Subject: Small robot arm for our training cells

Hello,

We build training and light assembly cells for technical colleges. We need a small six-axis robot arm that stands on the cell's table and moves parts between pallets. We expect to take 1,000 a year.

It must carry 3 kg at the flange, tool included, with the load's centre up to 100 mm in front of the flange and 50 mm to one side. Reach is 701 mm from the waist axis to the wrist centre. From the waist out, the axes must turn ±170°, −45 to +150°, −150 to +210°, ±190°, ±125° and ±360°, at up to 210, 180, 225, 375, 375 and 500°/s. Repeatability should be ±0.05 mm. We plan on 10,000 running hours, indoors and dry, at 5 to 40 °C with some dust.

The arm bolts down with four M10 bolts, 200 mm front to back and 230 mm across. Base and mated plugs must fit in 450 × 300 mm of table. It may weigh 50 kg at most, and one technician sets it up with a hoist.

Our cabinet gives 200 V and 1 kW, through two size 10B connectors with 42 poles and earth, one for power and one for signals. With power off, the arm must hold its pose and remember its position.

The tool face is ISO 9409-1-31.5-4-M5. We also fit a pneumatic tool changer, 50 mm across, with four M3 screws on a 41 mm circle and a 14 mm spigot. It needs 4.9 bar air, switched on the arm. Please bring a second air line and eight spare wires to the elbow.

The maker is a light-alloy foundry with its own machine shop. It has no press tools or metal dies, and it can't cut precision gears.

Regards,
Cell engineering

# The design

**What 3 kg does to each joint**

The worst static case is the arm stretched level, with the load 100 mm beyond the flange. I allow 4.6 kg for the lower arm, 7.7 for the elbow, 4.1 for the forearm and 2 for the wrist, all with contents.

- Shoulder: (4.6 × 0.14 + 7.7 × 0.27 + 4.1 × 0.48 + 2 × 0.63 + 3 × 0.80) × 9.81 ≈ 82 N m.
- Elbow: (4.1 × 0.19 + 2 × 0.34 + 3 × 0.51) × 9.81 ≈ 29 N m.
- Wrist bend, and roll with the wrist bent square: 3 × 9.81 × 0.196 plus about 1 N m for the wrist ≈ 7 N m.
- Flange: 3 × 9.81 × 0.05 ≈ 1.5 N m.

The waist sees no gravity, but it swings about 6.5 kg m² when the arm is stretched.

**Links that add up to 701 mm**

The shoulder lies 100 mm ahead of the waist axis and 300 mm above the table. The lower arm is 290 mm. The roll axis runs 85 mm above the elbow, and the wrist centre is 300 mm ahead of it. That gives 100 + 290 + √(85² + 300²) = 701.8 mm.

The lower arm stands on one side only. A fork round the elbow would be stiffer, but it needs a second arm wall and a second bearing in line at each end. The single arm lies about 115 mm beside the forearm's plane, so it is twisted by (7.7 + 4.1 + 2 + 3) × 9.81 × 0.115 ≈ 19 N m, and by about 26 N m with the wrist bent square away from it. I accept that and close its waist into a cored box.

**Reducers without backlash**

A planetary gearhead with 3 arc minutes of play would let the flange wander by 0.00087 × 790 = 0.7 mm. I buy strain wave units instead. Each has a crossed roller bearing that also serves as the joint's bearing; only the bend joint has a second bearing, a ball bearing, opposite. The maker cuts no gears.

| Axis | Motor | Unit | Static need | Rated / peak |
|---|---|---|---|---|
| Waist | 400 W | size 32, 120:1 | none | 100 / 315 N m |
| Shoulder | 400 W | size 32, 120:1 | 82 | 100 / 315 |
| Elbow | 200 W | size 25, 120:1 | 29 | 48 / 155 |
| Roll | 100 W | size 17, 80:1 | 7 | 16 / 43 |
| Bend | 50 W | size 14, 80:1 | 7 | 8.6 / 23 |
| Flange | 50 W | size 14, 50:1 | 1.5 | 5.4 / 16 |

The waist's 315 N m gives 315 / 6.5 = 48 rad/s², or about 0.08 s to full speed, before the inertia of motor and wave generator is counted.

**Wires through the middle of the joints**

A motor in line with the shoulder reducer would be simplest, but it blocks the joint's centre. The harness would then hang outside and swing through 195°. I put the shoulder and elbow motors beside their axes and drive hollow input shafts by 1:1 toothed belts. The wires pass through a 21 mm guide tube that keeps them off the fast shaft. Roll works the same way, with a tube that is 13 mm wide at its end bushes.

The waist motor can stand upright on its reducer, because the wires go round it. A loop rolls in the ring between the 143 mm column and the base wall.

Twist is spread over length: 180° over 470 mm at the elbow is 383° a metre, and 190° over 415 mm at the roll joint is 458°. The encoder pairs are bought for 900°. The harness parts at plugs behind the turret hatch and the elbow's rear lid. Earth wires of 1.5 mm² cross each of the first four joints without a plug.

**Two motors across the forearm**

The bend and flange motors could sit at the elbow and drive through nested tubes, but these would fill the roll joint's bore. In the forearm they add only 1.1 × 9.81 × 0.196 ≈ 2 N m at the elbow. They lie crosswise, head to tail, each with a belt in one cheek. The bend belt drives its reducer directly. The flange belt turns a shaft on the bend axis, then a bought bevel pair and the reducer behind the flange. No wire crosses the last two axes.

The bend reducer's input shaft has a bearing on each side of the wave generator. Small hubs are keyed and clamped by an end screw, so no set screw carries torque.

**Sand castings for the links**

Ten shapes are cast in A356: base, turret, lower arm, elbow housing, forearm, wrist body and four covers. Metal dies are ruled out, and milling such hollow links from solid would turn most of the block to chips. Sand suits 1,000 a year and lets cores form the wire ways. It asks for 1.5° of draft on most walls and 2.5 mm of stock on most machined faces. Most main walls are 4 to 7 mm.

Pulleys and most bearing housings are turned from aluminium bar; the wrist trunnion is steel. Lids and motor plates are flat and laser cut, in steel except for the roll motor's aluminium plate, so nothing needs a press tool.

**Stops, brakes and memory**

Every motor has a spring-closed brake and an absolute encoder. A battery board in the base keeps the encoders counting, and it has a second socket so that the battery can be changed without loss.

Waist and shoulder have urethane buffers on 12 mm pins. The waist dog meets its buffer at about 170.6°. A run-in at full speed carries ½ × 6.5 × 3.67² ≈ 44 J in the links alone.

**Base, air and tool**

The two plugs sit in a niche between the base's rear wings, 41 mm further forward than the wing faces. The valve rides on the forearm, and two tubes run outside to the changer, which sits on an 8 mm adapter. The second air line and the spare wires end in a plate on the elbow.

**Building and servicing it**

1. Press the locating and stop pins into the painted castings; seals and bearings follow with each joint.
2. Lay the waist loop in the open base, and lower the turret with its reducer and motor.
3. Fit the shoulder drive, then the lower arm.
4. Build the roll and elbow drives into the elbow housing, bolt it to the arm and thread the arm harness.
5. Add the forearm and hang the finished wrist in its fork.
6. Thread the wrist harness, fit the wrist motors and belts, grease, set the zeros with a 4 mm gauge pin, and close the covers.

Shoulder and elbow belts lift off over the wires without unplugging. But the brakes sit on the motors, so a joint without its belt can drop: the service instructions call for the arm to be propped first. The roll belt is less handy: the wrist harness must be unplugged and the drive drawn out on its ring. The waist motor comes out only with the turret off.

**Check against the brief**

- 3 kg at the stated offset: met; the static need is below rated torque at every joint. Shoulder and wrist bend are closest, at 82 of 100 and 7 of 8.6 N m.
- Reach: met, 701.8 mm.
- Ranges: met for waist and roll. The shoulder's range is missed on a flat table: the lower arm meets it at about 142°, because at 150° its end would lie 364 × cos 30° + 14 = 329 mm below a shoulder that is only 300 mm up. The last 8° need a free table edge. If the buyer can't place the arm at such an edge, the base must be made about 50 mm taller before release, plus some clearance, which adds mass, and the forearm's way past the taller base must be worked out. The forearm sets this height, not the lower arm: at 150° it must point about 26° down to clear the turret, and its fork then reaches 290 × cos 30° + 300 × sin 26° − 85 × cos 26° + 43 = 349 mm below the shoulder. The elbow's range is missed: it reaches +210°, but on the way to −150° the forearm meets the turret's shoulder barrel at about −83°, wherever the shoulder stands. Only a new layout, with the forearm beside the barrel, would cure that. Before release, the buyer must say whether −80 to +210° will do: −150° is the same pose as +210°, but the poses between −150° and −80° are lost. The model still has the lower base and lacks the new elbow layout. With the changer's outside tubes fitted, the bend's ±125° and the flange's ±360° are to be tested. Shoulder and elbow can't use all their ends together, and the controller must keep the arm off turret, base and table. With the valve fitted, the forearm also can't roll freely while it is beside the lower arm. Only waist and shoulder have hard stops.
- Speeds: to be tested. Roll needs 62.5 × 81 = 5,060 rpm from its motor, and the others 3,600 to 5,000; their torque curves must be checked there first.
- Repeatability ±0.05 mm: to be tested. The encoders sit on the motors, so they don't see belt stretch or the twist of the single-sided arm; both must be worked out before release.
- 10,000 hours: to be tested. The bend shaft's bearings are estimated at 19,000 hours at full speed; the life of reducers and belts is still to be calculated.
- Temperature and dust: to be tested; covers bed on gasket and the reducers are sealed, but a gap of about 4.6 mm between turret and base stays open. It needs a felt or brush seal, which isn't in the model yet, and the motors' heat in closed housings at 40 °C has to be calculated.
- Bolts and table space: met, M10 on 200 × 230 mm; 389 × 256 mm from the foot's front edge to the cable glands, of 450 × 300 allowed.
- Mass: met, 45 kg of at most 50.
- Hoist: met, with threads for two M8 eye bolts over the folded arm's centre of gravity; each bolt carries 140 kg upright.
- 200 V and connectors: met, with 36 of 42 poles used in each and peaks of 8.5 A on 250 V, 10 A contacts. But valve and spare wires need a third cable, to an M12 socket; the buyer must say whether the cabinet can feed it.
- 1 kW: to be tested. The motors add up to 1,200 W. Lifting at full speed takes about 82 × 3.14 / 0.7 = 370 W at the shoulder and 29 × 3.93 / 0.7 = 160 W at the elbow, but a waist start at peak torque can draw 315 × 3.67 / 0.7 ≈ 1,650 W. Whether 1 kW is a peak limit is a question to the buyer; if so, the controller must soften the starts.
- Holding with power off: brakes fitted, holding torque to be tested; the shoulder's order must specify at least 82 / 121 = 0.68 N m. Position memory: met, for 1.2 Ah / (6 × 25 µA) = 8,000 hours.
- Tool face, changer, air lines and spare wires: met, with four M5 on 31.5 mm, four M3 on 41 mm round a 14 mm bore, 4.9 bar at the valve, a second line and eight wires.
- Full-speed run-in on the stops: to be tested, once the buffers' stroke and the peak force on pins and reducers are known.
- 1,000 a year: sand castings, turned parts and flat plates suit it, but the foundry must confirm 11,000 castings a year.

design.py (build123d, millimetres) builds the pieces and their assembly, and ends with product, the parts list, where each made piece names the folder of its shop programs. Its other words: bodies: what moves as one, the first standing still; joins: how the copies of a body hold; joints: a tree, each at 0 in the pose drawn; couples: gears, screws, belts and cables; order: each copy with the way it comes from, and how far; show: about six seconds of the product at work; stands: false if it is held, hung or bolted down; mounted: what a wall, door or bench holds; yearly: how many are made in a year; spec: the ratings, loads, sizes and flows of such a product; drives: what moves each axis; tools: tool points with their payload; harnesses: wires and cables with their ends, holds and runs, cut to length; tolerances: datums, sizes and fits that matter, by piece. Part 1 of 5:

FILE: design.py
"""Six-axis bench robot, 3 kg payload, 701 mm reach. Axes from the base out: S, L, U, R, B, T."""

import math
from collections import Counter, defaultdict, namedtuple
from functools import cache

from build123d import *


# ---------------------------------------------------------------- skeleton
# In every link's own frame x points forward, y to the left and z up, with the lower arm upright and the forearm level.
SHOULDER_OFFSET, SHOULDER_HEIGHT = 100, 300
ARM_LENGTH = 290
ELBOW_OFFSET = 85
FOREARM_LENGTH = 300
FLANGE_DISTANCE = 90

POSE = {"S": 37, "L": 34, "U": -21, "R": 0, "B": -35, "T": 0}  # L counts forward, U and B upward
LIMITS = {"S": (-170, 170), "L": (-45, 150), "U": (-150, 210), "R": (-190, 190), "B": (-125, 125), "T": (-360, 360)}
# L and U don't reach all these ends together: the controller's interference zone keeps the forearm off turret and base.
SPEEDS = {"S": 210, "L": 180, "U": 225, "R": 375, "B": 375, "T": 500}

BASE = Rot(0, 0, 180)
TURRET = BASE * Rot(0, 0, POSE["S"])
ARM = TURRET * Pos(SHOULDER_OFFSET, 0, SHOULDER_HEIGHT) * Rot(0, POSE["L"], 0)
ELBOW = ARM * Pos(0, 0, ARM_LENGTH) * Rot(0, -POSE["U"], 0)
FOREARM = ELBOW * Pos(FOREARM_LENGTH, 0, ELBOW_OFFSET) * Rot(POSE["R"], 0, 0)
WRIST = FOREARM * Rot(0, -POSE["B"], 0)
FLANGE = WRIST * Rot(POSE["T"], 0, 0)

# ---------------------------------------------------------------- standard sizes
Thread = namedtuple("Thread", "pitch core clear head")
METRIC = {3: Thread(0.5, 2.5, 3.4, 5.5), 4: Thread(0.7, 3.3, 4.5, 7), 5: Thread(0.8, 4.2, 5.5, 8.5), 6: Thread(1, 5, 6.6, 10), 8: Thread(1.25, 6.8, 9, 13), 10: Thread(1.5, 8.5, 11, 16)}
METRIC[12] = Thread(1, 11, 12.4, 15)  # the fine thread of sockets and air unions
METRIC[20] = Thread(1.5, 18.5, 20.5, 20)  # the fine thread of the service plugs
DRAFT = 1.5
STOCK = 2.5  # on the machined faces of castings
PLAY, WIDE_PLAY = 0.03, 0.09  # come off the diameter of every pilot and shaft that slips into a bore
TIGHT, SLIDING = 0.01, 0.02  # bearing seats: M7, and G7 or f6 where the ring floats
LEAD_IN = 0.5
EDGE_BREAK = 0.3  # is cut round the machined faces of the cast links, wherever a hand meets them; it is not drawn
Key = namedtuple("Key", "side length sunk way")  # DIN 6885 A, with its depths in shaft and hub
MOTOR_KEY, GENERATOR_KEY, HUB_KEY = Key(5, 20, 3, 2.3), Key(3, 10, 1.8, 1.4), Key(2, 6, 1.2, 1)
Washer = namedtuple("Washer", "bore outer thickness")
END_WASHER, KEEPER_WASHER, GEAR_SHIM = Washer(5.5, 18, 2), Washer(4.3, 12, 1), Washer(8.1, 10.5, 0.2)
BIMETAL_WASHER, CONTACT_WASHER = Washer(4.3, 10, 1), Washer(4.3, 9, 1)
# Every small hub of R, B and T sits on a key, and a screw in the shaft's end clamps it against a shoulder, so that it can't fret
HUB_BORE, HUB_STUB, HUB_GAP, HUB_COLLAR, HUB_BOSS = 8, 6.5, 0.5, 12, 11  # the shaft ends HUB_GAP short of the washer
WIDE_HUB_BOSS = 12.5  # the abutment for the inner ring of a 6900
HUB_SCREW, HUB_THREAD, HUB_WASHER = 3, 7.5, Washer(3.2, 10, 1.5)
ORing = namedtuple("ORing", "bore cord")
WRIST_O_RING, CARTRIDGE_O_RING, O_RING_GROOVES = ORing(57, 1), ORing(33, 1.5), {1: (1.4, 0.75), 1.5: (2.1, 1.15)}  # width and depth by cord
Seal = namedtuple("Seal", "bore outer width")  # one lip without a spring, for grease
SHAFT_SEAL, TRUNNION_SEAL = Seal(HUB_COLLAR, 22, 4), Seal(35, 42, 4)
WAVE_SPRING, SPRING_ROOM = Washer(15.2, 18.8, 0.25), 1.6  # 3 high when free; it preloads a bearing pair with 50 N
HOME_PIN = 4  # a gauge pin through two reamed holes sets each axis to its zero
BUFFER_D, BUFFER_HEIGHT, STOP_PIN, STOP_PIN_LENGTH = 32, 9, 12, 32  # the end stops of S and L
STOP_PIN_HOLE = STOP_PIN - 2 * TIGHT  # reamed under size, so that every m6 pin is a press fit
GREASE_PLUG, GREASE_PORT_Z = 5, 6  # every grease room has an inlet and an outlet; a nipple takes the plug's place for filling
GREASE_PIPE_D, GREASE_PIPE = 7, 17  # brings each port of reducer R out to the rim of the roll ring


def polar(r, angle, centre=(0, 0)):
    return centre[0] + r * math.cos(math.radians(angle)), centre[1] + r * math.sin(math.radians(angle))


def bolt_circle(d, count, first=0, centre=(0, 0)):
    return [polar(d / 2, first + 360 * k / count, centre) for k in range(count)]


def grid(first, second):
    return [(a, b) for a in first for b in second]


def oblong(a0, a1, b0, b1, r):
    """A rectangle with round corners, as four circles (a, b, r)."""
    return [(a0 + r, b0 + r, r), (a1 - r, b0 + r, r), (a1 - r, b1 - r, r), (a0 + r, b1 - r, r)]


def slot(at, d, travel, angle=0):
    return [(*polar(way * travel, angle, at), d / 2) for way in (-1, 1)]


def corners(*points):
    """A polygon (a, b, corner radius), anticlockwise, as the circles that round its corners."""
    circles = []
    for before, (a, b, r), after in zip(points[-1:] + points, points, points[1:] + points[:1]):
        back, on = (Vector(p[0] - a, p[1] - b).normalized() for p in (before, after))
        turn = on.cross(back).Z
        circles.append((a + (back + on).X * r / abs(turn), b + (back + on).Y * r / abs(turn), math.copysign(r, turn)))
    return circles


def swung(points, angle, centre=(0, 0)):
    """Points or circles turned by an angle and moved to a centre."""
    return [(*polar(math.hypot(a, b), angle + math.degrees(math.atan2(b, a)), centre), *rest) for a, b, *rest in points]


# ---------------------------------------------------------------- bought drive units
# Hat-type strain wave units: the outer ring stands on z = 0, the output face lies at z = length.
Reducer = namedtuple("Reducer", "outer ring spline length outer_circle outer_count screw inner_circle inner_count pilot out_pilot bore shaft shaft_out cup")
SIZE_32 = Reducer(142, 22, 110, 40, 132, 12, 5, 100, 16, 115, 85, 36, 45, 18, 80)
SIZE_25 = Reducer(110, 18, 85, 32, 102, 12, 4, 77, 16, 90, 65, 29, 38, 18, 63)
SIZE_17 = Reducer(80, 16, 64, 26, 74, 12, 3, 54, 8, 62, 45, 19, 25, 36, 43)
SIZE_14 = Reducer(70, 14, 54, 23, 64, 8, 3, 44, 6, 0, 36, 0, 8, 0, 35)
PILOT_HEIGHT, PILOT_DEPTH = 3, 3.5
O_RINGS = {SIZE_32: ORing(120, 1.5), SIZE_25: ORing(92, 1.5), SIZE_17: ORing(64, 1.5), SIZE_14: WRIST_O_RING}
SEALS, SEAL_SUNK = {SIZE_32: Seal(45, 52, 4), SIZE_25: Seal(38, 48, 4), SIZE_17: Seal(28, 35, 4)}, 0.5  # one in each cover, on the wave generator
PORT_ANGLES = {SIZE_32: (180, 240), SIZE_25: (0, 180), SIZE_17: (0, 180), SIZE_14: ()}
# A pilot centres each output, and a diamond pin clocks it. The pin is pressed into the link up to its shoulder at the bench; its head slips into the reducer
# and bears only on two lands that lie along the bolt circle, so that its distance from the pilot may stray by 0.08 each way
DOWEL_D, DOWEL_SHANK, DOWEL_HEAD_D, DOWEL_HEAD, DOWEL_LAND, DOWEL_WAIST, DOWEL_SOCKET = 3, 6, 4, 3.5, 0.6, 3.4, 4
# Cup-type unit behind the flange.
CUP_FLANGE_D, CUP_FLANGE, CUP_BODY_D, CUP_LENGTH, CUP_OUTPUT_D, CUP_PILOT = 73, 7, 56, 26, 38, 14
CUP_SCREWS, CUP_OUTPUT_SCREWS, CUP_DOWEL = bolt_circle(65, 6, 0), bolt_circle(32.5, 8, 22.5), [polar(15, 180)]  # the output is drilled to order, to miss the ISO pattern


def outer_holes(size, centre=(0, 0)):
    return bolt_circle(size.outer_circle, size.outer_count, 180 / size.outer_count, centre)


def inner_holes(size, centre=(0, 0)):
    return bolt_circle(size.inner_circle, size.inner_count, 180 / size.inner_count, centre)


def dowel_hole(size, centre=(0, 0)):
    return [polar(size.inner_circle / 2, 0, centre)]


# AC servo motors: the flange face lies on z = 0 and the shaft points to +z.
Motor = namedtuple("Motor", "watts square pilot circle screw flange shaft shaft_length shoulder stator brake encoder can amps grams")
MOTOR_400 = Motor(400, 60, 50, 70, 4, 6, 14, 30, 0, 72, 32, 22, 52, 2.8, 1700)
MOTOR_200 = Motor(200, 60, 50, 70, 4, 6, 14, 30, 0, 54, 32, 22, 52, 2.1, 1400)
MOTOR_100 = Motor(100, 40, 30, 46, 3, 5, HUB_BORE, 11.5, HUB_COLLAR, 55, 30, 20, 36, 0.9, 700)  # the two small ones are ordered with a short, shouldered shaft
MOTOR_50 = Motor(50, 40, 30, 46, 3, 5, HUB_BORE, 13.5, HUB_COLLAR, 42, 26, 24, 36, 0.6, 550)
MOTOR_PILOT_HEIGHT = 2.5
MOTOR_KEY_Z, END_SCREW, END_THREAD = 17, 5, 10  # all have a key and a tapped shaft end; these are the two large ones'


def motor_holes(motor):
    return bolt_circle(motor.circle, 4, 45)


# HTD pulleys: pitch, teeth, pitch line above the tips, groove width and depth, toothed width, flange diameter; then the belt's width and back.
Pulley = namedtuple("Pulley", "pitch teeth rise groove depth width flange belt back")
ARM_PULLEY = Pulley(5, 30, 0.57, 3.2, 2.1, 11, 51, 10, 1.7)
ROLL_PULLEY = Pulley(3, 36, 0.38, 2.1, 1.2, 7, 38, 6, 1.2)
WRIST_PULLEY = Pulley(3, 24, 0.38, 2.1, 1.2, 7, 27, 6, 1.2)
PULLEY_FLANGE, PULLEY_BOSS = 1, 1
ARM_TEETH, ROLL_TEETH, SMALL_TEETH = 5, 7, 5  # from the motor's flange face to the teeth
ARM_PLATE, ROLL_PLATE, SMALL_PLATE = 4, 5, 3  # thickness of the motor plates
ARM_PLATE_OUTLINE = corners((-32, -26, 4), (-18, -43.5, 4), (18, -43.5, 4), (32, -26, 4), (32, 26, 4), (18, 43.5, 4), (-18, 43.5, 4), (-32, 26, 4))
ARM_PLATE_SCREWS, ARM_MOTOR_WINDOW = grid((-11, 11), (-38, 38)), oblong(-33, 33, -32, 32, 7)
BELT_TAKE_UP = 1  # each way, in the plates' slots
SPACER_LENGTH, SPACER_STUD = 25, 6
Bearing = namedtuple("Bearing", "bore outer width split")
BEARING_698, BEARING_6900 = Bearing(8, 19, 6, 11.5), Bearing(10, 22, 6, 13.8)
BEARING_6805, BEARING_6806, BEARING_6808 = Bearing(25, 37, 7, 28.8), Bearing(30, 42, 7, 33.8), Bearing(40, 52, 7, 44.4)
Tube = namedtuple("Tube", "outer bore seat")
ARM_TUBE, R_TUBE = Tube(26, 21, 24), Tube(17, 14, 17)
# On the walls under the belts of L and U, about the joint's axis and with x toward the motor
GUARD, GUARD_AT = Tube(24, 18, 21), (39.5, 0)  # the harness turns back between the pulleys in this sleeve, so that the belt lifts off over it
BRIDGE_POSTS, BRIDGE_HEIGHT, BRIDGE, BRIDGE_BORE = grid([18], (-33, 33)), 20, 3, 25
BEARING_KEEPERS = [polar(30, 105), polar(30, -105)]


# ---------------------------------------------------------------- base
FOOT, FOOT_HEIGHT = oblong(-124, 124, -128, 128, 22), 12
FOOT_BOLTS, FOOT_SEAT_D = grid((-100, 100), (-115, 115)), 22  # for M10 bolts on ISO 7089 washers
DRUM_R, DRUM_TOP, BASE_WALL, BASE_FLOOR = 121, 131, 7, 7
BOX_REAR, BOX_HALF, BOX_TOP = -208, 103, 112
NICHE_X, NICHE_HALF = -167, 52  # the plugs lie between two wings
WING_Y, PANEL_Z, PANEL = 78, 56, 4
SOCKETS = grid((-23, 23), [PANEL_Z])
SOCKET_SCREWS, SOCKET_LOCKS, SOCKET_CUT_OUT = grid((-16, 16), (-41.5, 41.5)), grid([0], (-41.5, 41.5)), oblong(-17.5, 17.5, -30, 30, 3)  # heavy-duty connectors of size 10B
NICHE_SCREWS, WING_SCREWS = grid((-32, 0, 32), (-50.5, 50.5)), grid((-13, 13), (-48, 48))
AIR_INLETS, USER_SOCKET, AIR_INLET_HEIGHT, USER_SOCKET_HEIGHT, BULKHEAD_THREAD = grid([0], (-24, 1)), (0, 26), 16, 12, 14
BASE_EARTHS, BASE_EARTH_SEAT = grid((-8, 8), [72]), 3 - DRUM_R  # on the drum, behind the connector plate
S_SEAT, S_FLANGE = 18, 10
S_RING = S_SEAT + SIZE_32.length
S_CLOCK = 150  # reducer S is turned so that, with S at home, its grease ports face two plugs in the drum's far side
SERVICE_ANGLES, SERVICE_Z = [S_CLOCK - angle for angle in PORT_ANGLES[SIZE_32]], S_RING - GREASE_PORT_Z
SERVICE_PLUG, SERVICE_PLUG_LENGTH, SERVICE_PLUG_FACE = 20, 8, DRUM_R - 1
LOOP_R, LOOP_ANGLE = 93, 138  # where the S loop is tied, on base and turret
LOOP_SADDLE, LOOP_SEAT = polar(LOOP_R, LOOP_ANGLE), 12
STOP_R, BUFFER, BUFFER_SEAT = 130, (-135, 0), 113
DOG_LENGTH, DOG_BAR, DOG_SCREWS = 58, 8, grid([STOP_R], (-23, 23))
S_HOME = [polar(STOP_R, 200)]

# ---------------------------------------------------------------- turret
L_AXIS = (SHOULDER_OFFSET, SHOULDER_HEIGHT)
SKIRT_R, SKIRT_BORE, SKIRT_BOTTOM, SKIRT_TOP = 139, 244, 128, 149
COLUMN_FOOT, LOOP_BOSS = S_RING + S_FLANGE, 124
NECK = [(154, 4, 126, 118, 118), (161, 14, 114, 97, 97), (174, 21, 108, 80, 88), (198, 25, 107, 60, 86), (232, 33, 99, 50, 84), (264, 46, 82, 43, 80)]  # z, centre x, half length, widths to each side
BARREL_R, BARREL_FACE, BARREL_RIM, BARREL_WEB, WEB = 73, 60, -135, -125, 10
L_BELT_CENTRES, L_BELT_ANGLE = 97.5, 202
L_MOTOR = polar(L_BELT_CENTRES, L_BELT_ANGLE, L_AXIS)
BARREL = [(*L_AXIS, BARREL_R), (*L_MOTOR, 63)]
L_BUFFER, SEGMENT_ANGLE, L_HOME_R = polar(74, 97.5), 225, 62  # the arm's buffer meets the segment's ends 2 degrees beyond the range
LIFTING_EYES, LIFTING_PAD = grid([20], (-32, 32)), 348  # for two DIN 580 M8 eye bolts, over the centre of gravity of the folded arm
SIDE_RIBS, SIDE_RIB_HOLES, SIDE_RIB_FACE = (-88, -64), (171, 213), BARREL_FACE - 0.5  # two tapped ribs for the user's equipment
VENT_PLUG, VENT_SEAT = (106, -64), 369.5
HATCH_X, HATCH_HALF, HATCH_Z, HATCH_TOP = -96, 56, 214, 266
HATCH_SCREWS = grid((-47, 47), (-42, 0, 42))
TIE_BAR_X, TIE_BAR_Z = -88, 186
TURRET_EARTHS, TURRET_EARTH_SEAT = grid((-10, 10), [246]), HATCH_X + 11  # on a ledge behind the hatch
TURRET_WALL, COVER_WALL, LID = 7, 4, 2
SHOULDER_COVER_END = -190
SHOULDER_FLUTES = [(polar(r - 9, angle, (x, z)), angle) for (x, z, r), angles in zip(BARREL, ((0, 100), (185, 280))) for angle in angles]
FLUTE_FLOOR = 9  # under the screw heads of the deep covers
PRY_NOTCH = swung(slot((BARREL_R - 3, 0), 6, 4, 90), 45, L_AXIS)  # a screwdriver lifts the shoulder cover off its gasket here

# ---------------------------------------------------------------- lower arm
U_AXIS = (0, ARM_LENGTH)
ARM_INNER, ARM_SEAT, ARM_HUB, ARM_RIM, ARM_FLANGE, ARM_CROWN = 98, 100, 111, 131, 136, 150
ARM_OUTLINE = [(0, 0, 68), (204, 115, -160), (203, 200, -160), (*U_AXIS, 58), (-203, 200, -160), (-204, 115, -160)]
ARM_CROWN_OUTLINE = [(0, 0, 34), (*U_AXIS, 32)]
ARM_COVER_SCREWS = [(side * x, z) for x, z in ((35, -51), (58, 22), (39, 105), (38, 196), (51, 280), (19, 338)) for side in (-1, 1)]
ARM_SADDLES, ARM_EARTHS = grid([0], (136, 186)), grid([22], (ARM_LENGTH - 10, 10))
# A deck closes the waist into a box, against twisting; its core leaves by two holes
ARM_DECK, ARM_DECK_ENDS, ARM_BOX, ARM_BOX_WALL, ARM_CORE_HOLES = 123, (59, 243), oblong(-33, 33, 88, 235, 10), 6, [(0, 108, 10), (0, 214, 10)]
HOME_LUG_R, HOME_BOSS = 74, 83  # the lugs on arm and elbow line up at the home position

# ---------------------------------------------------------------- elbow housing
R_AXIS = (0, ELBOW_OFFSET)
ELBOW_HALF, ELBOW_REAR, ELBOW_FRONT, ELBOW_LEDGE, ELBOW_TOP, ELBOW_WALL = 50, -124, 88, 136, 157, 5
U_BOSS_R, U_WAIST_R, U_FACE, U_WEB = 57, 41, ARM_SEAT - SIZE_25.length, -66
U_BELT_CENTRES, U_BELT_ANGLE = 85, 150
U_MOTOR = polar(U_BELT_CENTRES, U_BELT_ANGLE)
ELBOW_PAD_END = polar(80, U_BELT_ANGLE)
ELBOW_LOBE = (0, 57)  # gives the harness room to fan out
ELBOW_PAD = [(0, 0, 43), (*ELBOW_LOBE, 38), (*ELBOW_PAD_END, 59)]
ELBOW_FLUTES = [(polar(51, U_BELT_ANGLE, ELBOW_PAD_END), U_BELT_ANGLE), (polar(30, 70, ELBOW_LOBE), 70), ((32, 33), 5), ((-52, -19), 252)]
ELBOW_COVER_END = -132
# A plate on the far side carries the outlets of eight spare wires and of the second air line, for a gripper
OUTLET_AT, OUTLET_FACE, OUTLET_OUTLINE, OUTLET_WINDOW = (2, 117), -58, oblong(-35, 35, -13, 13, 5), oblong(-23, 23, -10, 10, 7)
USER_OUTLET, AIR_OUTLET, OUTLET_SCREWS = (-12, 0), (12, 0), grid((-29.5, 29.5), [0])
ELBOW_EARTHS, ELBOW_EARTH_SEAT = grid((15, 1), [54]), ELBOW_REAR + 7.5  # on a ledge behind the rear lid
ELBOW_BAR_X, ELBOW_BAR_Z = -118, 96  # the wrist harness is tied to it
ELBOW_SHELF = oblong(-14, 44, 34.5, 41, 3)  # keeps the coil of that harness off the fast shaft of U
SIDE_CORNERS = [(27, 148, 6), (22, 107, 8), (48, 64, 8), (83, 64, 6), (83, 143, 6)]
SIDE_COVER, SIDE_COVER_Y = corners(*SIDE_CORNERS), 56
SIDE_LID = corners(*SIDE_CORNERS[:4], (83, 103, 2), (75, 106, 2), (83, 123, 6), SIDE_CORNERS[4])
SIDE_SCREWS = [(32, 142), (28, 109), (52, 70), (77, 70), (77, 138)]
REAR_LID_X, REAR_LID_Z, REAR_LID_SCREWS = ELBOW_REAR - 1, 78, grid((-31, 31), (-33, 33))
RAILS, RAIL_TOP, RAIL_HALF = (22, 78), 160, 37  # two tapped pads for the user's equipment
EYE_BOSS, ELBOW_CREST, ELBOW_GROOVES = (-48, 6), [(-91, 0, 19), (-91, 27, 17.5)], grid([-82], (108, 122))
R_RING_D, R_RING_FRONT, R_RING_PILOT, R_RING_REAR, R_SEAT = 116, 105, 92, ELBOW_FRONT - 2, 94
R_RING_SCREWS = bolt_circle(103, 8, 22.5)
R_BEARINGS = (75, 82)  # carry the belt's pull and the thrust of the wave generator
R_SHOULDER = R_BEARINGS[1] + BEARING_6805.width
R_BELT_CENTRES, R_STAND, R_STAND_SCREWS = 40.5, 61, grid((-27, 27), (0, 23))  # motor R stands on two legs of the roll ring
R_MOTOR_X, R_DIP = R_STAND - ROLL_PLATE, 21
R_TEETH = R_MOTOR_X + ROLL_TEETH
LOCK_NUT = Washer(SIZE_17.shaft, 32, 5)

# ---------------------------------------------------------------- forearm, about the wrist centre
FOREARM_REAR, FOREARM_FRONT, FOREARM_TOP, FOREARM_WALL = -190, -74, 50, 4.5
FOREARM_SEAT = R_SEAT + SIZE_17.length - FOREARM_LENGTH
FOREARM_HUB, FOREARM_POST, FOREARM_EARTHS = FOREARM_SEAT + 11, (0, -13.5), [(-132, -20)]
FORK_GAP, CHEEK_FACE, CHEEK_CROWN, CHEEK_BULGE = 39, 47, 62.5, 66.5  # half widths
FOREARM_SIDE = [(-173, 9 - FOREARM_TOP, 9), (-92, 30 - FOREARM_TOP, 30), (0, 0, 43), (-92, FOREARM_TOP - 30, 30), (-173, FOREARM_TOP - 9, 9)]
CHEEK_SCREWS, CHEEK_SCREW_SEAT = [(33, 0), *grid([-58], (-36, 36)), *grid([-172], (-39, 39))], 54.5
WRIST_BELT_CENTRES, WRIST_MOTOR_Z = 106.5, 21.5
WRIST_MOTOR_X = -math.sqrt(WRIST_BELT_CENTRES**2 - WRIST_MOTOR_Z**2)
WRIST_PLATE_SEAT, WRIST_PLATE_SCREWS = CHEEK_FACE - SMALL_PLATE, [(-27.5, -13), (-27.5, 12), (27.5, -6)]
FORK_LID_SCREWS = grid([0], (-29, 29))
CARTRIDGE_FLANGE_D, CARTRIDGE_FLANGE, CARTRIDGE_PILOT, CARTRIDGE_LENGTH, CARTRIDGE_SEAT = 52, 2.5, 36, 11, 43.5
CARTRIDGE_FACE = CARTRIDGE_SEAT + CARTRIDGE_FLANGE
TRUNNION_PILOT, TRUNNION_SEAT = 38, 45
WRIST_BELT_ANGLE = math.degrees(math.atan2(WRIST_MOTOR_Z, WRIST_MOTOR_X))
TRUNNION_SCREWS, JACKING_SCREWS = bolt_circle(44, 6), bolt_circle(44, 2, 90)  # counted from the belt, which runs between the heads
B_CLOCK = 180 / SIZE_14.inner_count - WRIST_BELT_ANGLE  # reducer B and its cartridge are turned so that their belt, too, runs between the heads
R_HOME, B_HOME = (0, -52.5), [(0, 33)]
B_MARK, B_MARK_TOP, B_MARK_SCREW, B_MARK_HOLE = (-14, 10), 45, (-9, -43), (4, -43)  # a pad on the right cheek and a screw head on the wrist show where B stands
COLLAR_SCREW, COLLAR_SCREW_SEAT = (-176, 0), FOREARM_TOP - 2
VALVE_X, VALVE_Y, VALVE_PAD, VALVE_PLATE = -123, -18, FOREARM_TOP + 1, 4
VALVE_SCREWS, BRACKET_SCREWS = [(-13, -14), (-13, 2), (12, -8)], [(-140, 24), (-106, 24)]
VALVE_SLOT = oblong(-142, -128, -12, 7.5, 6)  # lies wholly under the valve

# ---------------------------------------------------------------- wrist
WRIST_R, WRIST_HALF, NOSE_D, NOSE_FACE = 41, 38, 75, 56
WRIST_BLOCK, WRIST_BLOCK_HALF = 36, 32  # the barrel runs on flat above and below, over the root of the nose
WRIST_MARK, WRIST_MARK_SEAT = [(0, -34.5)], WRIST_R - 1
B_SEAT = SIZE_14.length - FORK_GAP
T_CARTRIDGE_FACE, T_CARTRIDGE_PILOT = 48, 25
NOSE_END, NOSE_SCREW_SEAT = NOSE_FACE + CUP_LENGTH + 1, 69
BEVEL_MODULE, BEVEL_TEETH, BEVEL_FRONT, BEVEL_BACK = 1.5, 18, 10, 20
BEVEL_HUB = BEVEL_BACK - GEAR_SHIM.thickness  # a shim behind each gear sets the backlash
# Where bearings and seals begin, from the wrist centre. Each of the three fast shafts has an inner bearing at the gears' backs
INNER_BEARING, BELT_BEARING, T_BEARING, SUPPORT_BEARING = BEVEL_BACK, 36, 49, 25
INNER_SHOULDER, BELT_SHOULDER, SHAFT_SEAL_SEAT = INNER_BEARING + BEARING_698.width, BELT_BEARING + BEARING_6900.width, CHEEK_FACE - SHAFT_SEAL.width
GENERATOR_LENGTH, T_GENERATOR = BELT_BEARING - INNER_SHOULDER, T_BEARING + BEARING_698.width
B_PLATE_D, B_PLATE, B_PLATE_PRESS = 55, 2.5, 0.05
# Tool flange to ISO 9409-1-31.5-4-M5.
FLANGE_D, FLANGE_RECESS, FLANGE_SCREWS, FLANGE_PIN = 40, 20, bolt_circle(31.5, 4, 45), [polar(31.5 / 2, 90)]
ADAPTER_D, ADAPTER, CHANGER_D, CHANGER_LENGTH, CHANGER_SCREWS = 55, 8, 50, 22, bolt_circle(41, 4, 20)

# ---------------------------------------------------------------- modelling aids
# A face is named by the way it looks ("+Y") and its level on that axis; points on it give the other two coordinates.
WAYS = {"+X": (1, 0, 0), "-X": (-1, 0, 0), "+Y": (0, 1, 0), "-Y": (0, -1, 0), "+Z": (0, 0, 1), "-Z": (0, 0, -1)}
STANDING = (Align.CENTER, Align.CENTER, Align.MIN)


def sign(up):
    return 1 if up[0] == "+" else -1


def spot(up, level, at=(0, 0)):
    a, b = at
    return Vector({"X": (level, a, b), "Y": (a, level, b), "Z": (a, b, level)}[up[-1]])


def seat(up, level, at=(0, 0), turn=0):
    """The place of a part that stands on a face; turn is the angle of its x axis among the face's coordinates."""
    return Location(Plane(spot(up, level, at), x_dir=spot(up, 0, polar(1, turn)), z_dir=WAYS[up]))


def tangents(outline, grow=0):
    """An outline is a band laid anticlockwise round circles (a, b, r); r < 0 is an inside corner. Gives each arc's start, middle and end."""
    normals = []
    for (a, b, r), (a2, b2, r2) in zip(outline, outline[1:] + outline[:1]):
        normals.append(math.degrees(math.atan2(b2 - b, a2 - a) - math.acos((r - r2) / math.hypot(a2 - a, b2 - b))))
    arcs = []
    for (a, b, r), start, end in zip(outline, normals[-1:] + normals, normals):
        sweep = (end - start) % 360 if r > 0 else -((start - end) % 360)
        arcs.append([polar(r + grow, start + sweep * share, (a, b)) for share in (0, 0.5, 1)])
    return arcs


def band(outline, up, level, grow=0):
    if len(outline) == 1:
        return Wire.make_circle(outline[0][2] + grow, Plane(seat(up, level, outline[0][:2], 200)))
    arcs = [[spot(up, level, p) for p in arc] for arc in tangents(outline, grow)]
    return Wire([edge for arc, after in zip(arcs, arcs[1:] + arcs[:1]) for edge in (Edge.make_three_point_arc(*arc), Edge.make_line(arc[2], after[0]))])


def prism(outline, axis, start, end, grow=0):
    return Solid.extrude(Face(band(outline, "+" + axis[-1], start, grow)), spot(axis, end - start))


def drafted(outline, axis, parting, *ends, grow=0, edge=0, draft=DRAFT):
    """A prism that narrows from the parting to one end or to two, with these ends' edges rounded."""
    levels = sorted([parting, *ends])
    solid = Solid.make_loft([band(outline, "+" + axis, v, grow - abs(v - parting) * math.tan(math.radians(draft))) for v in levels], ruled=True)
    rims = [e for e in solid.edges() if any(all(abs((e @ t).dot(spot(axis, 1)) - v) < 1e-4 for t in (0, 0.5)) for v in ends)]
    return solid.fillet(edge, rims) if edge else solid


def rod(d, axis, start, end, at=(0, 0)):
    return Solid.make_cylinder(d / 2, abs(end - start), Plane(seat("+" + axis[-1], min(start, end), at, 200)))


def turned(profile, place=Location()):
    """A solid of revolution about z from its corners (diameter, z)."""
    return Solid.revolve(Face(Wire.make_polygon([(d / 2, 0, z) for d, z in profile])), 360, Axis.Z).moved(place)


def blended(first, second, radius):
    """Two solids as one, with a cast fillet where they meet."""
    both = first + second
    return both.fillet(radius, new_edges(first, second, combined=both))


def cut(*solids):
    add(solids, mode=Mode.SUBTRACT)


def lightened(outline, by):
    return [(a, b, r - by) for a, b, r in outline]


# Machined features. The pieces are cut by them, and the programs are written from them.
Flat = namedtuple("Flat", "up level outline clear", defaults=[STOCK + 6])  # a face or pocket floor, free for `clear` above it
Bore = namedtuple("Bore", "up level at d depth lead", defaults=[LEAD_IN])
Drilled = namedtuple("Drilled", "up level points d depth")
Reamed = namedtuple("Reamed", "up level points d depth")
Tapped = namedtuple("Tapped", "up level points d depth")
Spotfaced = namedtuple("Spotfaced", "up level points d clear")  # counterbores: level is the seat of the head
REAM_STOCK, REAM_RUN_OUT, TAP_RUN_OUT = 0.2, 1, 2  # the last in pitches


def cutters(feature):
    up, level, out = feature.up, feature.level, sign(feature.up)
    if isinstance(feature, Flat):
        return [prism(feature.outline, up, level, level + out * feature.clear)]
    if isinstance(feature, Bore):
        d, lead = feature.d, feature.lead
        mouth = [(d, -lead), (d + 2 * lead, 0)] if lead else [(d, 0)]
        return [turned([(0, -feature.depth), (d, -feature.depth), *mouth, (0, 0)], seat(up, level, feature.at, 200))]
    if isinstance(feature, Spotfaced):
        return [rod(feature.d, up, level, level + out * feature.clear, at) for at in feature.points]
    d, depth = feature.d, feature.depth
    foot = [(0, -depth)]
    if isinstance(feature, (Tapped, Reamed)):
        core, more = (METRIC[d].core, TAP_RUN_OUT * METRIC[d].pitch) if isinstance(feature, Tapped) else (round(d - REAM_STOCK, 1), REAM_RUN_OUT)
        foot = [(0, -depth - more), (core, -depth - more), (core, -depth)]
    return [turned([*foot, (d, -depth), (d, 0), (0, 0)], seat(up, level, at, 200)) for at in feature.points]


def machine(features):
    for feature in features.values():
        cut(*cutters(feature))


def cut_round(feature, angles):
    """Repeats a feature at these angles about z."""
    with Locations([Rot(0, 0, angle) for angle in angles]):
        cut(*cutters(feature))


def casting(skin, room, features):
    with BuildPart() as piece:
        add(skin)
        cut(*room.solids())
        machine(features)
    return piece.part


# ================================================================ castings
# Each has a skin (its outer shape, with machining stock), a room (what sand or core keeps free) and its machined features.


def belt_web(level, axis, motor, angle):
    """What the wall under an arm belt carries: the shaft's far bearing, the motor plate and the cable bridge"""
    threads = [*swung(ARM_PLATE_SCREWS, angle, motor), *swung(BRIDGE_POSTS + BEARING_KEEPERS, angle, axis)]
    return {
        "far bearing seat": Bore("-Y", level, axis, BEARING_6808.outer - TIGHT, BEARING_6808.width),
        "shaft passage": Bore("-Y", level + BEARING_6808.width, axis, 48, WEB - BEARING_6808.width + 1, 0),
        "plate, post and keeper threads": Tapped("-Y", level, threads, 4, WEB + 2),
        "guard seat": Bore("-Y", level, polar(GUARD_AT[0], angle, axis), GUARD.seat, WEB + 1),
    }


def web_openings(level, axis, motor, angle):
    return [rod(42, "Y", level - 8, level + WEB + 4, axis), prism(swung(ARM_MOTOR_WINDOW, angle, motor), "Y", level - 8, level + WEB + 4)]


# ---------------------------------------------------------------- base
def box_outline(rear, niche):
    half = [(-40, BOX_HALF, 12), (rear, BOX_HALF, 12), (rear, NICHE_HALF, 12), (niche, NICHE_HALF, 3)]
    return corners(*half, *[(x, -y, r) for x, y, r in reversed(half)])


@cache
def base_skin():
    box = drafted(box_outline(BOX_REAR - 2 * STOCK - 1, NICHE_X - 2 * STOCK), "Z", -STOCK, BOX_TOP, edge=4)
    with BuildPart() as skin:
        add(blended(drafted([(0, 0, DRUM_R)], "Z", -STOCK, DRUM_TOP + STOCK), box, 3))
        add(drafted(FOOT, "Z", -STOCK, FOOT_HEIGHT, edge=2))
        add(drafted([(*BUFFER, 15)], "Z", BOX_TOP - 2, BUFFER_SEAT + STOCK, draft=5))
    return skin.part


@cache
def base_room():
    with BuildPart() as room:
        add(drafted(box_outline(BOX_REAR + 6, NICHE_X + 6), "Z", BASE_FLOOR, BOX_TOP - BASE_WALL, grow=-BASE_WALL, edge=2.2))
        cut(rod(2 * LOOP_R, "Z", 0, DRUM_TOP))
        cut(rod(2 * DRUM_R - 4, "Z", 62, DRUM_TOP))  # the drum's wall goes on above the cable way and guides the loop
        add(turned([(0, BASE_FLOOR), (66, BASE_FLOOR), (80, S_SEAT - 2), (80.5, S_SEAT + STOCK), (116, S_SEAT + STOCK), (128, BASE_FLOOR), (220, BASE_FLOOR), (226, BASE_FLOOR + 4), (220, DRUM_TOP + 8), (0, DRUM_TOP + 8)]))
        cut(drafted([(*LOOP_SADDLE, 13)], "Z", BASE_FLOOR - 1, LOOP_SEAT + STOCK, draft=5))
        cut(prism([(*at, 8) for at in BASE_EARTHS], "X", BASE_EARTH_SEAT - STOCK, BASE_EARTH_SEAT + STOCK))
        cut(drafted([(*BUFFER, 14), (10 - DRUM_R, 0, 16)], "Z", BOX_TOP, BUFFER_SEAT - 29, draft=3) - rod(2 * DRUM_R - 14, "Z", 0, DRUM_TOP))
        add(prism(oblong(-42, 42, PANEL_Z - 44.5, PANEL_Z + 44.5, 4), "X", NICHE_X - 12, NICHE_X + 20))
        for y in (-WING_Y, WING_Y):
            add(prism(oblong(y - 15.5, y + 15.5, 17, 96, 2.5), "X", BOX_REAR - 12, BOX_REAR + 24))
    return room.part


BASE_CUTS = {
    "foot": Flat("-Z", 0, oblong(-230, 140, -140, 140, 10)),
    "foot bolt holes": Drilled("-Z", 0, FOOT_BOLTS, METRIC[10].clear, FOOT_HEIGHT + 1),
    "foot dowel holes": Reamed("-Z", 0, grid([113], (-75, 75)), 6, FOOT_HEIGHT + 1),
    "reducer screw seats": Spotfaced("-Z", 6, inner_holes(SIZE_32), 9.5, 6),
    "reducer screw holes": Drilled("-Z", 6, inner_holes(SIZE_32), METRIC[5].clear, S_SEAT - 2),
    "rim": Flat("+Z", DRUM_TOP, [(0, 0, DRUM_R + 5)]),
    "reducer seat": Flat("+Z", S_SEAT, [(0, 0, 66)]),
    "reducer pilot": Bore("+Z", S_SEAT, (0, 0), SIZE_32.out_pilot, PILOT_DEPTH),
    "reducer dowel hole": Reamed("-Z", 0, dowel_hole(SIZE_32), DOWEL_D, S_SEAT + 1),
    "saddle seat": Flat("+Z", LOOP_SEAT, [(*LOOP_SADDLE, 15)]),
    "saddle thread": Tapped("+Z", LOOP_SEAT, [LOOP_SADDLE], 4, 8),
    "buffer seat": Spotfaced("+Z", BUFFER_SEAT, [BUFFER], BUFFER_D + 1, 5),
    "stop pin hole": Reamed("+Z", BUFFER_SEAT, [BUFFER], STOP_PIN_HOLE, STOP_PIN_LENGTH - BUFFER_HEIGHT),
    "home pin hole": Reamed("+Z", BOX_TOP, S_HOME, HOME_PIN, 4),
    "foot bolt seats": Spotfaced("+Z", FOOT_HEIGHT - 1.5, FOOT_BOLTS, FOOT_SEAT_D, 3),
    "wing faces": Flat("-X", BOX_REAR, oblong(-120, 120, -10, 130, 5)),
    "connector face": Flat("-X", NICHE_X, oblong(-NICHE_HALF + 1, NICHE_HALF - 1, -16, 128, 10)),
    "wing threads": Tapped("-X", BOX_REAR, [p for y in (-WING_Y, WING_Y) for p in swung(WING_SCREWS, 0, (y, PANEL_Z))], 4, 8.5),
    "connector plate threads": Tapped("-X", NICHE_X, swung(NICHE_SCREWS, 0, (0, PANEL_Z)), 4, 8.5),
    "earth seats": Spotfaced("-X", BASE_EARTH_SEAT, BASE_EARTHS, 14, 3),
    "earth threads": Tapped("-X", BASE_EARTH_SEAT, BASE_EARTHS, 4, 8),
}
SERVICE_HOLE = Tapped("+X", DRUM_R, [(0, SERVICE_Z)], SERVICE_PLUG, 13)


def make_base():
    with BuildPart() as base:
        add(casting(base_skin(), base_room(), BASE_CUTS))
        cut_round(SERVICE_HOLE, SERVICE_ANGLES)
    return base.part


# ---------------------------------------------------------------- turret
def neck(rows, wall=0):
    """Each section is two half ellipses that meet in the parting."""

    def section(z, x, half_length, near, far):
        return Wire([Edge.make_ellipse(half_length - wall, width - wall, Plane((x, 0, z), x_dir=(side, 0, 0)), 0, 180) for side, width in ((1, near), (-1, far))])

    return Solid.make_loft([section(*row) for row in rows])


def turret_column():
    """Reaches down into the base and stands on reducer S; beside it the boss for the loop's saddle"""
    foot = COLUMN_FOOT - STOCK
    return [turned([(0, foot), (143, foot), (146, 148), (156, 153), (156, 160), (0, 166)]), drafted([(*LOOP_SADDLE, 15)], "Z", 153, LOOP_BOSS - STOCK, draft=4)]


@cache
def turret_skin():
    shoulder = blended(neck([(SKIRT_TOP - 1, 0, 130, 128, 128), *NECK]), drafted(BARREL, "Y", 0, BARREL_RIM - STOCK, BARREL_FACE + STOCK), 18)
    with BuildPart() as skin:
        with BuildSketch(Plane.XZ) as skirt:
            Polygon((0, SKIRT_BOTTOM - STOCK - 4), (0, SKIRT_TOP + 22), (-SKIRT_R, SKIRT_TOP + 2), (-SKIRT_R, SKIRT_BOTTOM - STOCK), align=None)
            fillet(skirt.vertices().group_by(Axis.X)[0].sort_by(Axis.Y)[-1], 7)
        revolve(axis=Axis.Z)
        add(shoulder)
        add(drafted(oblong(HATCH_X - STOCK - 1.5, 0, SKIRT_TOP - 10, HATCH_TOP, 8), "Y", 0, -HATCH_HALF, HATCH_HALF, edge=3))
        add(drafted(slot((SHOULDER_OFFSET, SHOULDER_HEIGHT - BARREL_R), 18, 6, 90), "Y", 0, BARREL_FACE + STOCK))  # lug under the barrel
        add(drafted(oblong(LIFTING_EYES[0][0] - 12, LIFTING_EYES[0][0] + 12, LIFTING_PAD - 26, LIFTING_PAD + STOCK, 3), "Y", 0, -45, 45, edge=2))
        for x in SIDE_RIBS:
            add(drafted(oblong(x - 7, x + 7, SKIRT_TOP, SIDE_RIB_HOLES[1] + 9, 5), "Y", HATCH_HALF - 4, SIDE_RIB_FACE, edge=1.5, draft=5))
    return skin.part


@cache
def turret_hollow():
    """The underside of the skirt."""
    return turned([(0, 38), (SKIRT_BORE + 3, 42), (SKIRT_BORE, 140), (SKIRT_BORE - 10, 146), (0, 164)])


@cache
def turret_room():
    with BuildPart() as room:
        add(neck([(160, *NECK[2][1:]), *NECK[2:]], TURRET_WALL))
        add(turned([(0, 55), (105, 55), (107, 84), (126, 96), (128, 170), (0, 170)]))
        add(drafted(BARREL, "Y", 0, BARREL_WEB + WEB, BARREL_FACE - 14, grow=-TURRET_WALL, edge=4))
        add(drafted([(*L_MOTOR, 54)], "Y", 30, BARREL_FACE - 6, edge=4) - rod(2 * BARREL_R, "Y", 0, BARREL_FACE, L_AXIS))
        add(rod(SIZE_32.pilot - 2 * STOCK, "Y", 30, BARREL_FACE + 8, L_AXIS))
        add(drafted(BARREL, "Y", BARREL_RIM - 8, BARREL_WEB - STOCK, grow=-16))
        add(web_openings(BARREL_WEB, L_AXIS, L_MOTOR, L_BELT_ANGLE))
        add(drafted(oblong(HATCH_X + 13, 0, 163, HATCH_TOP - TURRET_WALL, 8), "Y", 0, TURRET_WALL - HATCH_HALF, HATCH_HALF - TURRET_WALL, edge=3))
        add(prism(oblong(-88, -40, -26, 36, 14), "Z", 100, 175))  # the harness comes up here
        add(prism(oblong(-39, 39, HATCH_Z - 41, HATCH_Z + 41, 8), "X", HATCH_X - 10, HATCH_X + 22))
        cut(prism(oblong(TIE_BAR_X - 5, TIE_BAR_X + 4.5, TIE_BAR_Z - 4, TIE_BAR_Z + 4, 3), "Y", -42, 42))
        cut(prism(oblong(TURRET_EARTH_SEAT - STOCK, TURRET_EARTH_SEAT + 9, TURRET_EARTHS[0][1] - 7, HATCH_TOP, 3), "Y", -19, 19))
        cut(*[drafted([(*at, 10)], "Z", LIFTING_PAD, LIFTING_PAD - 23, edge=3, draft=3) for at in LIFTING_EYES])
    return room.part


TURRET_CUTS = {
    "column foot": Flat("-Z", COLUMN_FOOT, [(0, 0, 80)]),
    "motor flange pilot": Bore("-Z", COLUMN_FOOT, (0, 0), 112, PILOT_DEPTH),
    "skirt rim": Flat("-Z", SKIRT_BOTTOM, [(0, 0, SKIRT_R + 5)]),
    "saddle seat": Flat("-Z", LOOP_BOSS, [(*LOOP_SADDLE, 16)]),
    "reducer S threads": Tapped("-Z", COLUMN_FOOT, outer_holes(SIZE_32), 5, 10),
    "saddle thread": Tapped("-Z", LOOP_BOSS, [LOOP_SADDLE], 4, 8),
    "dog slot": Flat("-Z", SKIRT_BOTTOM + DOG_BAR, oblong(STOP_R - 19, STOP_R + 16, -DOG_LENGTH / 2, DOG_LENGTH / 2, 5.5), DOG_BAR),
    "dog threads": Tapped("-Z", SKIRT_BOTTOM + DOG_BAR, DOG_SCREWS, 6, 10.5),
    "home pin hole": Reamed("-Z", SKIRT_BOTTOM, S_HOME, HOME_PIN, 26),
    "barrel face": Flat("+Y", BARREL_FACE, oblong(-62, 184, 199, 384, 12)),
    "reducer L pilot": Bore("+Y", BARREL_FACE, L_AXIS, SIZE_32.pilot, 15),
    "reducer L threads": Tapped("+Y", BARREL_FACE, outer_holes(SIZE_32, L_AXIS), 5, 11.5),
    "side rib threads": Tapped("+Y", SIDE_RIB_FACE, grid(SIDE_RIBS, SIDE_RIB_HOLES), 4, 6),
    "cover rim": Flat("-Y", BARREL_RIM, BARREL),
    "belt pocket": Flat("-Y", BARREL_WEB, lightened(BARREL, 14), 11),
    **belt_web(BARREL_WEB, L_AXIS, L_MOTOR, L_BELT_ANGLE),
    "cover threads": Tapped("-Y", BARREL_RIM, [at for at, _ in SHOULDER_FLUTES], 4, 8.5),
    "hatch face": Flat("-X", HATCH_X, oblong(-66, 66, HATCH_Z - 50, HATCH_TOP + 10, 10)),
    "hatch threads": Tapped("-X", HATCH_X, swung(HATCH_SCREWS, 0, (0, HATCH_Z)), 4, 8.5),
    "earth seat": Flat("-X", TURRET_EARTH_SEAT, oblong(-28, 28, HATCH_Z + 16, HATCH_Z + 40, 9), 4),
    "earth threads": Tapped("-X", TURRET_EARTH_SEAT, TURRET_EARTHS, 4, 11),
    "vent plug seat": Spotfaced("+Z", VENT_SEAT, [VENT_PLUG], 20, 6),
    "vent plug thread": Tapped("+Z", VENT_SEAT, [VENT_PLUG], 5, 10),
    "lifting pad": Flat("+Z", LIFTING_PAD, slot((LIFTING_EYES[0][0], 0), 26, 48, 90)),
    "eye bolt threads": Tapped("+Z", LIFTING_PAD, LIFTING_EYES, 8, 15),
}


def make_turret():
    with BuildPart() as turret:
        add(turret_skin())
        cut(turret_hollow())
        cut(*cutters(TURRET_CUTS["skirt rim"]))
        add(turret_column())
        cut(turret_room())
        machine({name: feature for name, feature in TURRET_CUTS.items() if name != "skirt rim"})
    return turret.part


# ---------------------------------------------------------------- the two deep belt covers
DeepCover = namedtuple("DeepCover", "outline rim end edge flutes notch", defaults=[None])
SHOULDER_COVER = DeepCover(lightened(BARREL, 4), BARREL_RIM, SHOULDER_COVER_END, 30, SHOULDER_FLUTES, PRY_NOTCH)
ELBOW_COVER = DeepCover(lightened(ELBOW_PAD, 2), U_WEB, ELBOW_COVER_END, 24, ELBOW_FLUTES)


def flutes(cover, wall):
    """The grooves that the screws are driven down."""
    floor = cover.rim - FLUTE_FLOOR - 1.5 + 20 * bool(wall)
    return [drafted([(*at, 5.5 + wall), (*polar(14, angle, at), 9 + wall)], "Y", floor, cover.end - 1, draft=-DRAFT) for at, angle in cover.flutes]


def deep_cover_skin(cover):
    with BuildPart() as skin:
        add(drafted(cover.outline, "Y", cover.rim + STOCK, cover.end, edge=cover.edge, draft=3))
        cut(*flutes(cover, 0))
    return skin.part


def deep_cover_room(cover):
    with BuildPart() as room:
        add(drafted(cover.outline, "Y", cover.rim + STOCK + 1, cover.end + COVER_WALL, grow=-COVER_WALL, edge=cover.edge - COVER_WALL, draft=3))
        cut(*flutes(cover, COVER_WALL - 0.5))
    return room.part


def deep_cover_cuts(cover):
    screws = [at for at, _ in cover.flutes]
    return {
        "rim": Flat("+Y", cover.rim, lightened(cover.outline, -5)),
        "screw holes": Drilled("+Y", cover.rim, screws, METRIC[4].clear, FLUTE_FLOOR + 2),
        "screw seats": Spotfaced("-Y", cover.rim - FLUTE_FLOOR, screws, 10, 3),
        **({"pry notch": Flat("+Y", cover.rim - 2.5, cover.notch)} if cover.notch else {}),
    }


def deep_cover(cover):
    return casting(deep_cover_skin(cover), deep_cover_room(cover), deep_cover_cuts(cover))


def make_shoulder_cover():
    return deep_cover(SHOULDER_COVER)


def make_elbow_cover():
    return deep_cover(ELBOW_COVER)


# ---------------------------------------------------------------- lower arm
ARM_LUG = (0, ARM_LENGTH + HOME_LUG_R)
ARM_PARTING = ARM_INNER + 5

@cache
def arm_skin():
    with BuildPart() as skin:
        add(drafted(ARM_OUTLINE, "Y", ARM_PARTING, ARM_INNER, edge=3))
        add(drafted(ARM_OUTLINE, "Y", ARM_PARTING, ARM_RIM + STOCK))
        add(drafted([(0, ARM_LENGTH + 36, 30), (*ARM_LUG, 14)], "Y", ARM_PARTING, ARM_INNER - 4, ARM_PARTING + 3, edge=1.5))
        add(drafted([(*ARM_LUG, 7)], "Y", ARM_INNER, HOME_BOSS, edge=1.5, draft=3))  # guides the home pin
    return skin.part


@cache
def arm_room():
    with BuildPart() as room:
        add(drafted(ARM_OUTLINE, "Y", ARM_RIM + STOCK, ARM_HUB + 2, grow=-11, edge=3))
        cut(drafted(oblong(-70, 70, *ARM_DECK_ENDS, 5), "Y", ARM_INNER, ARM_DECK, edge=3, draft=3))
        for at in ARM_SADDLES:
            cut(drafted([(*at, 11)], "Y", ARM_DECK - 1, ARM_DECK + 2, draft=3))
    return room.part


@cache
def arm_core():
    """Hollows the waist; its two prints stand up through the deck."""
    with BuildPart() as core:
        add(drafted(ARM_BOX, "Y", ARM_DECK - ARM_BOX_WALL, ARM_INNER + ARM_BOX_WALL, edge=3))
        add([drafted([hole], "Y", ARM_DECK - ARM_BOX_WALL - 1, ARM_DECK + 20) for hole in ARM_CORE_HOLES])
    return core.part


def arm_hub(name, size, at):
    return {
        f"seat {name}": Bore("-Y", ARM_INNER - 5, at, size.spline + 2, ARM_SEAT - ARM_INNER + 5, 0),
        f"pilot {name}": Bore("-Y", ARM_SEAT, at, size.out_pilot, PILOT_DEPTH),
        f"tube seat {name}": Bore("-Y", ARM_SEAT + PILOT_DEPTH, at, ARM_TUBE.seat, 10, 0.3),
        f"screw holes {name}": Drilled("-Y", ARM_SEAT, inner_holes(size, at), METRIC[size.screw].clear, 14),
        f"dowel hole {name}": Reamed("-Y", ARM_SEAT, dowel_hole(size, at), DOWEL_D, DOWEL_SHANK),
        f"screw face {name}": Flat("+Y", ARM_HUB, [(*at, size.inner_circle / 2 + 5.5)], 3),
    }


ARM_CUTS = {
    "rim": Flat("+Y", ARM_RIM, lightened(ARM_OUTLINE, -5)),
    "cover threads": Tapped("+Y", ARM_RIM, ARM_COVER_SCREWS, 4, 8.5),
    "saddle seats": Spotfaced("+Y", ARM_DECK, ARM_SADDLES, 24, 3),
    "saddle threads": Tapped("+Y", ARM_DECK, ARM_SADDLES, 4, 8.5),
    "home pin seat": Spotfaced("+Y", ARM_PARTING + 1.5, [ARM_LUG], 20, 3),
    "home plug thread": Tapped("+Y", ARM_PARTING + 1.5, [ARM_LUG], 6, 9.5),
    "home pin hole U": Reamed("-Y", HOME_BOSS, [ARM_LUG], HOME_PIN, 11),
    "home pin way L": Drilled("+Y", ARM_RIM, [(0, -L_HOME_R)], HOME_PIN + 1, 18),
    "home pin hole L": Reamed("-Y", ARM_INNER, [(0, -L_HOME_R)], HOME_PIN, 16),
    "stop pin hole": Reamed("-Y", ARM_INNER, [L_BUFFER], STOP_PIN_HOLE, ARM_DECK - ARM_INNER + 1),
    "earth threads": Tapped("+Y", ARM_HUB, ARM_EARTHS, 4, 9),
    **arm_hub("L", SIZE_32, (0, 0)),
    **arm_hub("U", SIZE_25, U_AXIS),
}


def make_lower_arm():
    return casting(arm_skin() - arm_room(), arm_core(), ARM_CUTS)


@cache
def arm_cover_skin():
    flange = drafted(ARM_OUTLINE, "Y", ARM_RIM - 2, ARM_FLANGE, grow=-1, edge=2)
    return blended(flange, drafted(ARM_CROWN_OUTLINE, "Y", ARM_RIM, ARM_CROWN, edge=9, draft=12), 2)


def arm_cover_room():
    return drafted(ARM_CROWN_OUTLINE, "Y", ARM_RIM - 3, ARM_CROWN - COVER_WALL, grow=-COVER_WALL, edge=5, draft=12)


ARM_COVER_CUTS = {
    "rim": Flat("-Y", ARM_RIM, lightened(ARM_OUTLINE, -5)),
    "screw holes": Drilled("-Y", ARM_RIM, ARM_COVER_SCREWS, METRIC[4].clear, 6),
    "screw seats": Spotfaced("+Y", ARM_RIM + 3.5, ARM_COVER_SCREWS, 8, 8),
}


def make_arm_cover():
    return casting(arm_cover_skin(), arm_cover_room(), ARM_COVER_CUTS)


# ---------------------------------------------------------------- elbow housing
def elbow_trunk(wall):
    """A box, and on it the arched hump over motor R."""
    front = ELBOW_FRONT - (6 if wall else 2)
    box = corners((ELBOW_REAR, 14, 14), (-20, -26, 20), (26, -26, 24), (48, 52, 14), (front, 80, 12), (front, ELBOW_LEDGE, 12), (ELBOW_REAR, ELBOW_LEDGE, 26))
    hump = oblong(ELBOW_REAR + 2, 150, ELBOW_TOP - 72, ELBOW_TOP, 34)
    with BuildPart() as trunk:
        add(drafted(hump, "Y", 0, wall - 54, 38 - wall, grow=-wall, edge=30 - wall))
        add(drafted(oblong(-150, front - 1, 50, 180, 9), "Y", 0, -60, 60, grow=-wall), mode=Mode.INTERSECT)
        add(drafted(box, "Y", 0, wall - ELBOW_HALF, ELBOW_HALF - wall, grow=-wall, edge=9 - wall))
    return trunk.part


def elbow_bell():
    """Carries reducer U. It widens away from the parting, so a core forms its outside."""
    return turned([(0, 2), (2 * U_WAIST_R - 2, 2), (2 * U_BOSS_R, 32), (2 * U_BOSS_R - 2, U_FACE + STOCK), (0, U_FACE + STOCK)], seat("+Y", 0, (0, 0), 130))


@cache
def elbow_skin():
    with BuildPart() as skin:
        add(elbow_trunk(0))
        nose = turned([(0, 10), (80, 12), (R_RING_D - 5, 44), (R_RING_D - 2, ELBOW_FRONT + 6), (0, ELBOW_FRONT + 6)], seat("+X", 0, R_AXIS, 90))
        add(nose & drafted(oblong(0, ELBOW_FRONT + STOCK + 1, 10, 160, 5), "Y", 0, -65, 65))
        add(drafted(ELBOW_PAD, "Y", 0, U_WEB - STOCK, 12))
        add(elbow_bell())
        add(drafted([(0, 44, 20), (0, HOME_LUG_R - 2, 10)], "Y", 0, U_FACE + 12, edge=3))
        add(drafted(SIDE_COVER, "Y", 0, SIDE_COVER_Y + STOCK, grow=3))
        add(drafted(swung(OUTLET_OUTLINE, 0, OUTLET_AT), "Y", -ELBOW_HALF, OUTLET_FACE - STOCK, grow=1.5, draft=5))
        add(drafted(oblong(REAR_LID_X - STOCK, -100, REAR_LID_Z - 42, REAR_LID_Z + 42, 4), "Y", 0, -39, 39, edge=2))
        for x in RAILS:
            add(drafted(oblong(x - 7, x + 7, 138, RAIL_TOP + STOCK, 4), "Y", 0, -RAIL_HALF, RAIL_HALF, edge=2))
        add(drafted([(EYE_BOSS[0], 0, 7.5), (*EYE_BOSS, 7)], "Z", 145, RAIL_TOP + 2))
        add(prism(ELBOW_CREST, "Z", 122, 170) & drafted(oblong(-140, -50, 100, RAIL_TOP - 0.5, 18), "Y", 0, -40, 46, edge=14))
        cut(*[drafted(slot(at, 10, 19), "Y", ELBOW_HALF + 4, ELBOW_HALF - 1.5, edge=4) for at in ELBOW_GROOVES])
    return skin.part


@cache
def elbow_room():
    with BuildPart() as room:
        add(elbow_trunk(ELBOW_WALL))
        add(drafted(ELBOW_CREST, "Z", 122, ELBOW_TOP - 6, grow=-ELBOW_WALL, edge=8))
        add(turned([(0, 20), (74, 20), (R_RING_PILOT - 2 * STOCK, 40), (R_RING_PILOT - 2 * STOCK, ELBOW_FRONT + 10), (0, ELBOW_FRONT + 10)], seat("+X", 0, R_AXIS, 90)))
        add(drafted(ELBOW_PAD, "Y", 0, U_WEB + WEB, 6, grow=-ELBOW_WALL) & prism(oblong(ELBOW_REAR + 6, 60, -60, 120, 5), "Y", -70, 20))
        add(rod(2 * U_BOSS_R - 3, "Y", U_FACE + STOCK, U_FACE + 14))
        cut(*[drafted([(*at, 6), (*polar(8, angle, at), 8)], "Y", U_WEB, U_WEB + 15, edge=2) for at, angle in ELBOW_FLUTES])
        add(turned([(0, 0), (66, 0), (102, 34), (102, U_FACE - 16), (SIZE_25.pilot - 2 * STOCK, U_FACE - 12), (SIZE_25.pilot - 2 * STOCK, U_FACE + 10), (0, U_FACE + 10)], seat("+Y", 0, (0, 0), 130)))
        add(web_openings(U_WEB, (0, 0), U_MOTOR, U_BELT_ANGLE))
        add(prism(corners((38, 128, 6), (36, 110, 6), (56, 78, 6), (70, 78, 6), (70, 128, 6)), "Y", 25, SIDE_COVER_Y + 8))
        add(drafted(oblong(39, 70, 118, 141, 6), "Y", 0, ELBOW_HALF, edge=4))  # evens out the wall above that window
        add(prism(oblong(-25, 25, REAR_LID_Z - 32, REAR_LID_Z + 32, 8), "X", REAR_LID_X - 10, ELBOW_REAR + 12))
        cut(prism(oblong(ELBOW_BAR_X - 4, ELBOW_BAR_X + 3, ELBOW_BAR_Z - 4, ELBOW_BAR_Z + 4, 3), "Y", -32, 32))
        cut(prism(ELBOW_SHELF, "Y", U_WEB, ELBOW_HALF - ELBOW_WALL))
        cut(prism(oblong(ELBOW_EARTH_SEAT - STOCK - 1, ELBOW_EARTH_SEAT + 8, ELBOW_EARTHS[0][1] - 16, ELBOW_EARTHS[0][1] + 7, 3), "Y", -6, 28))
    return room.part
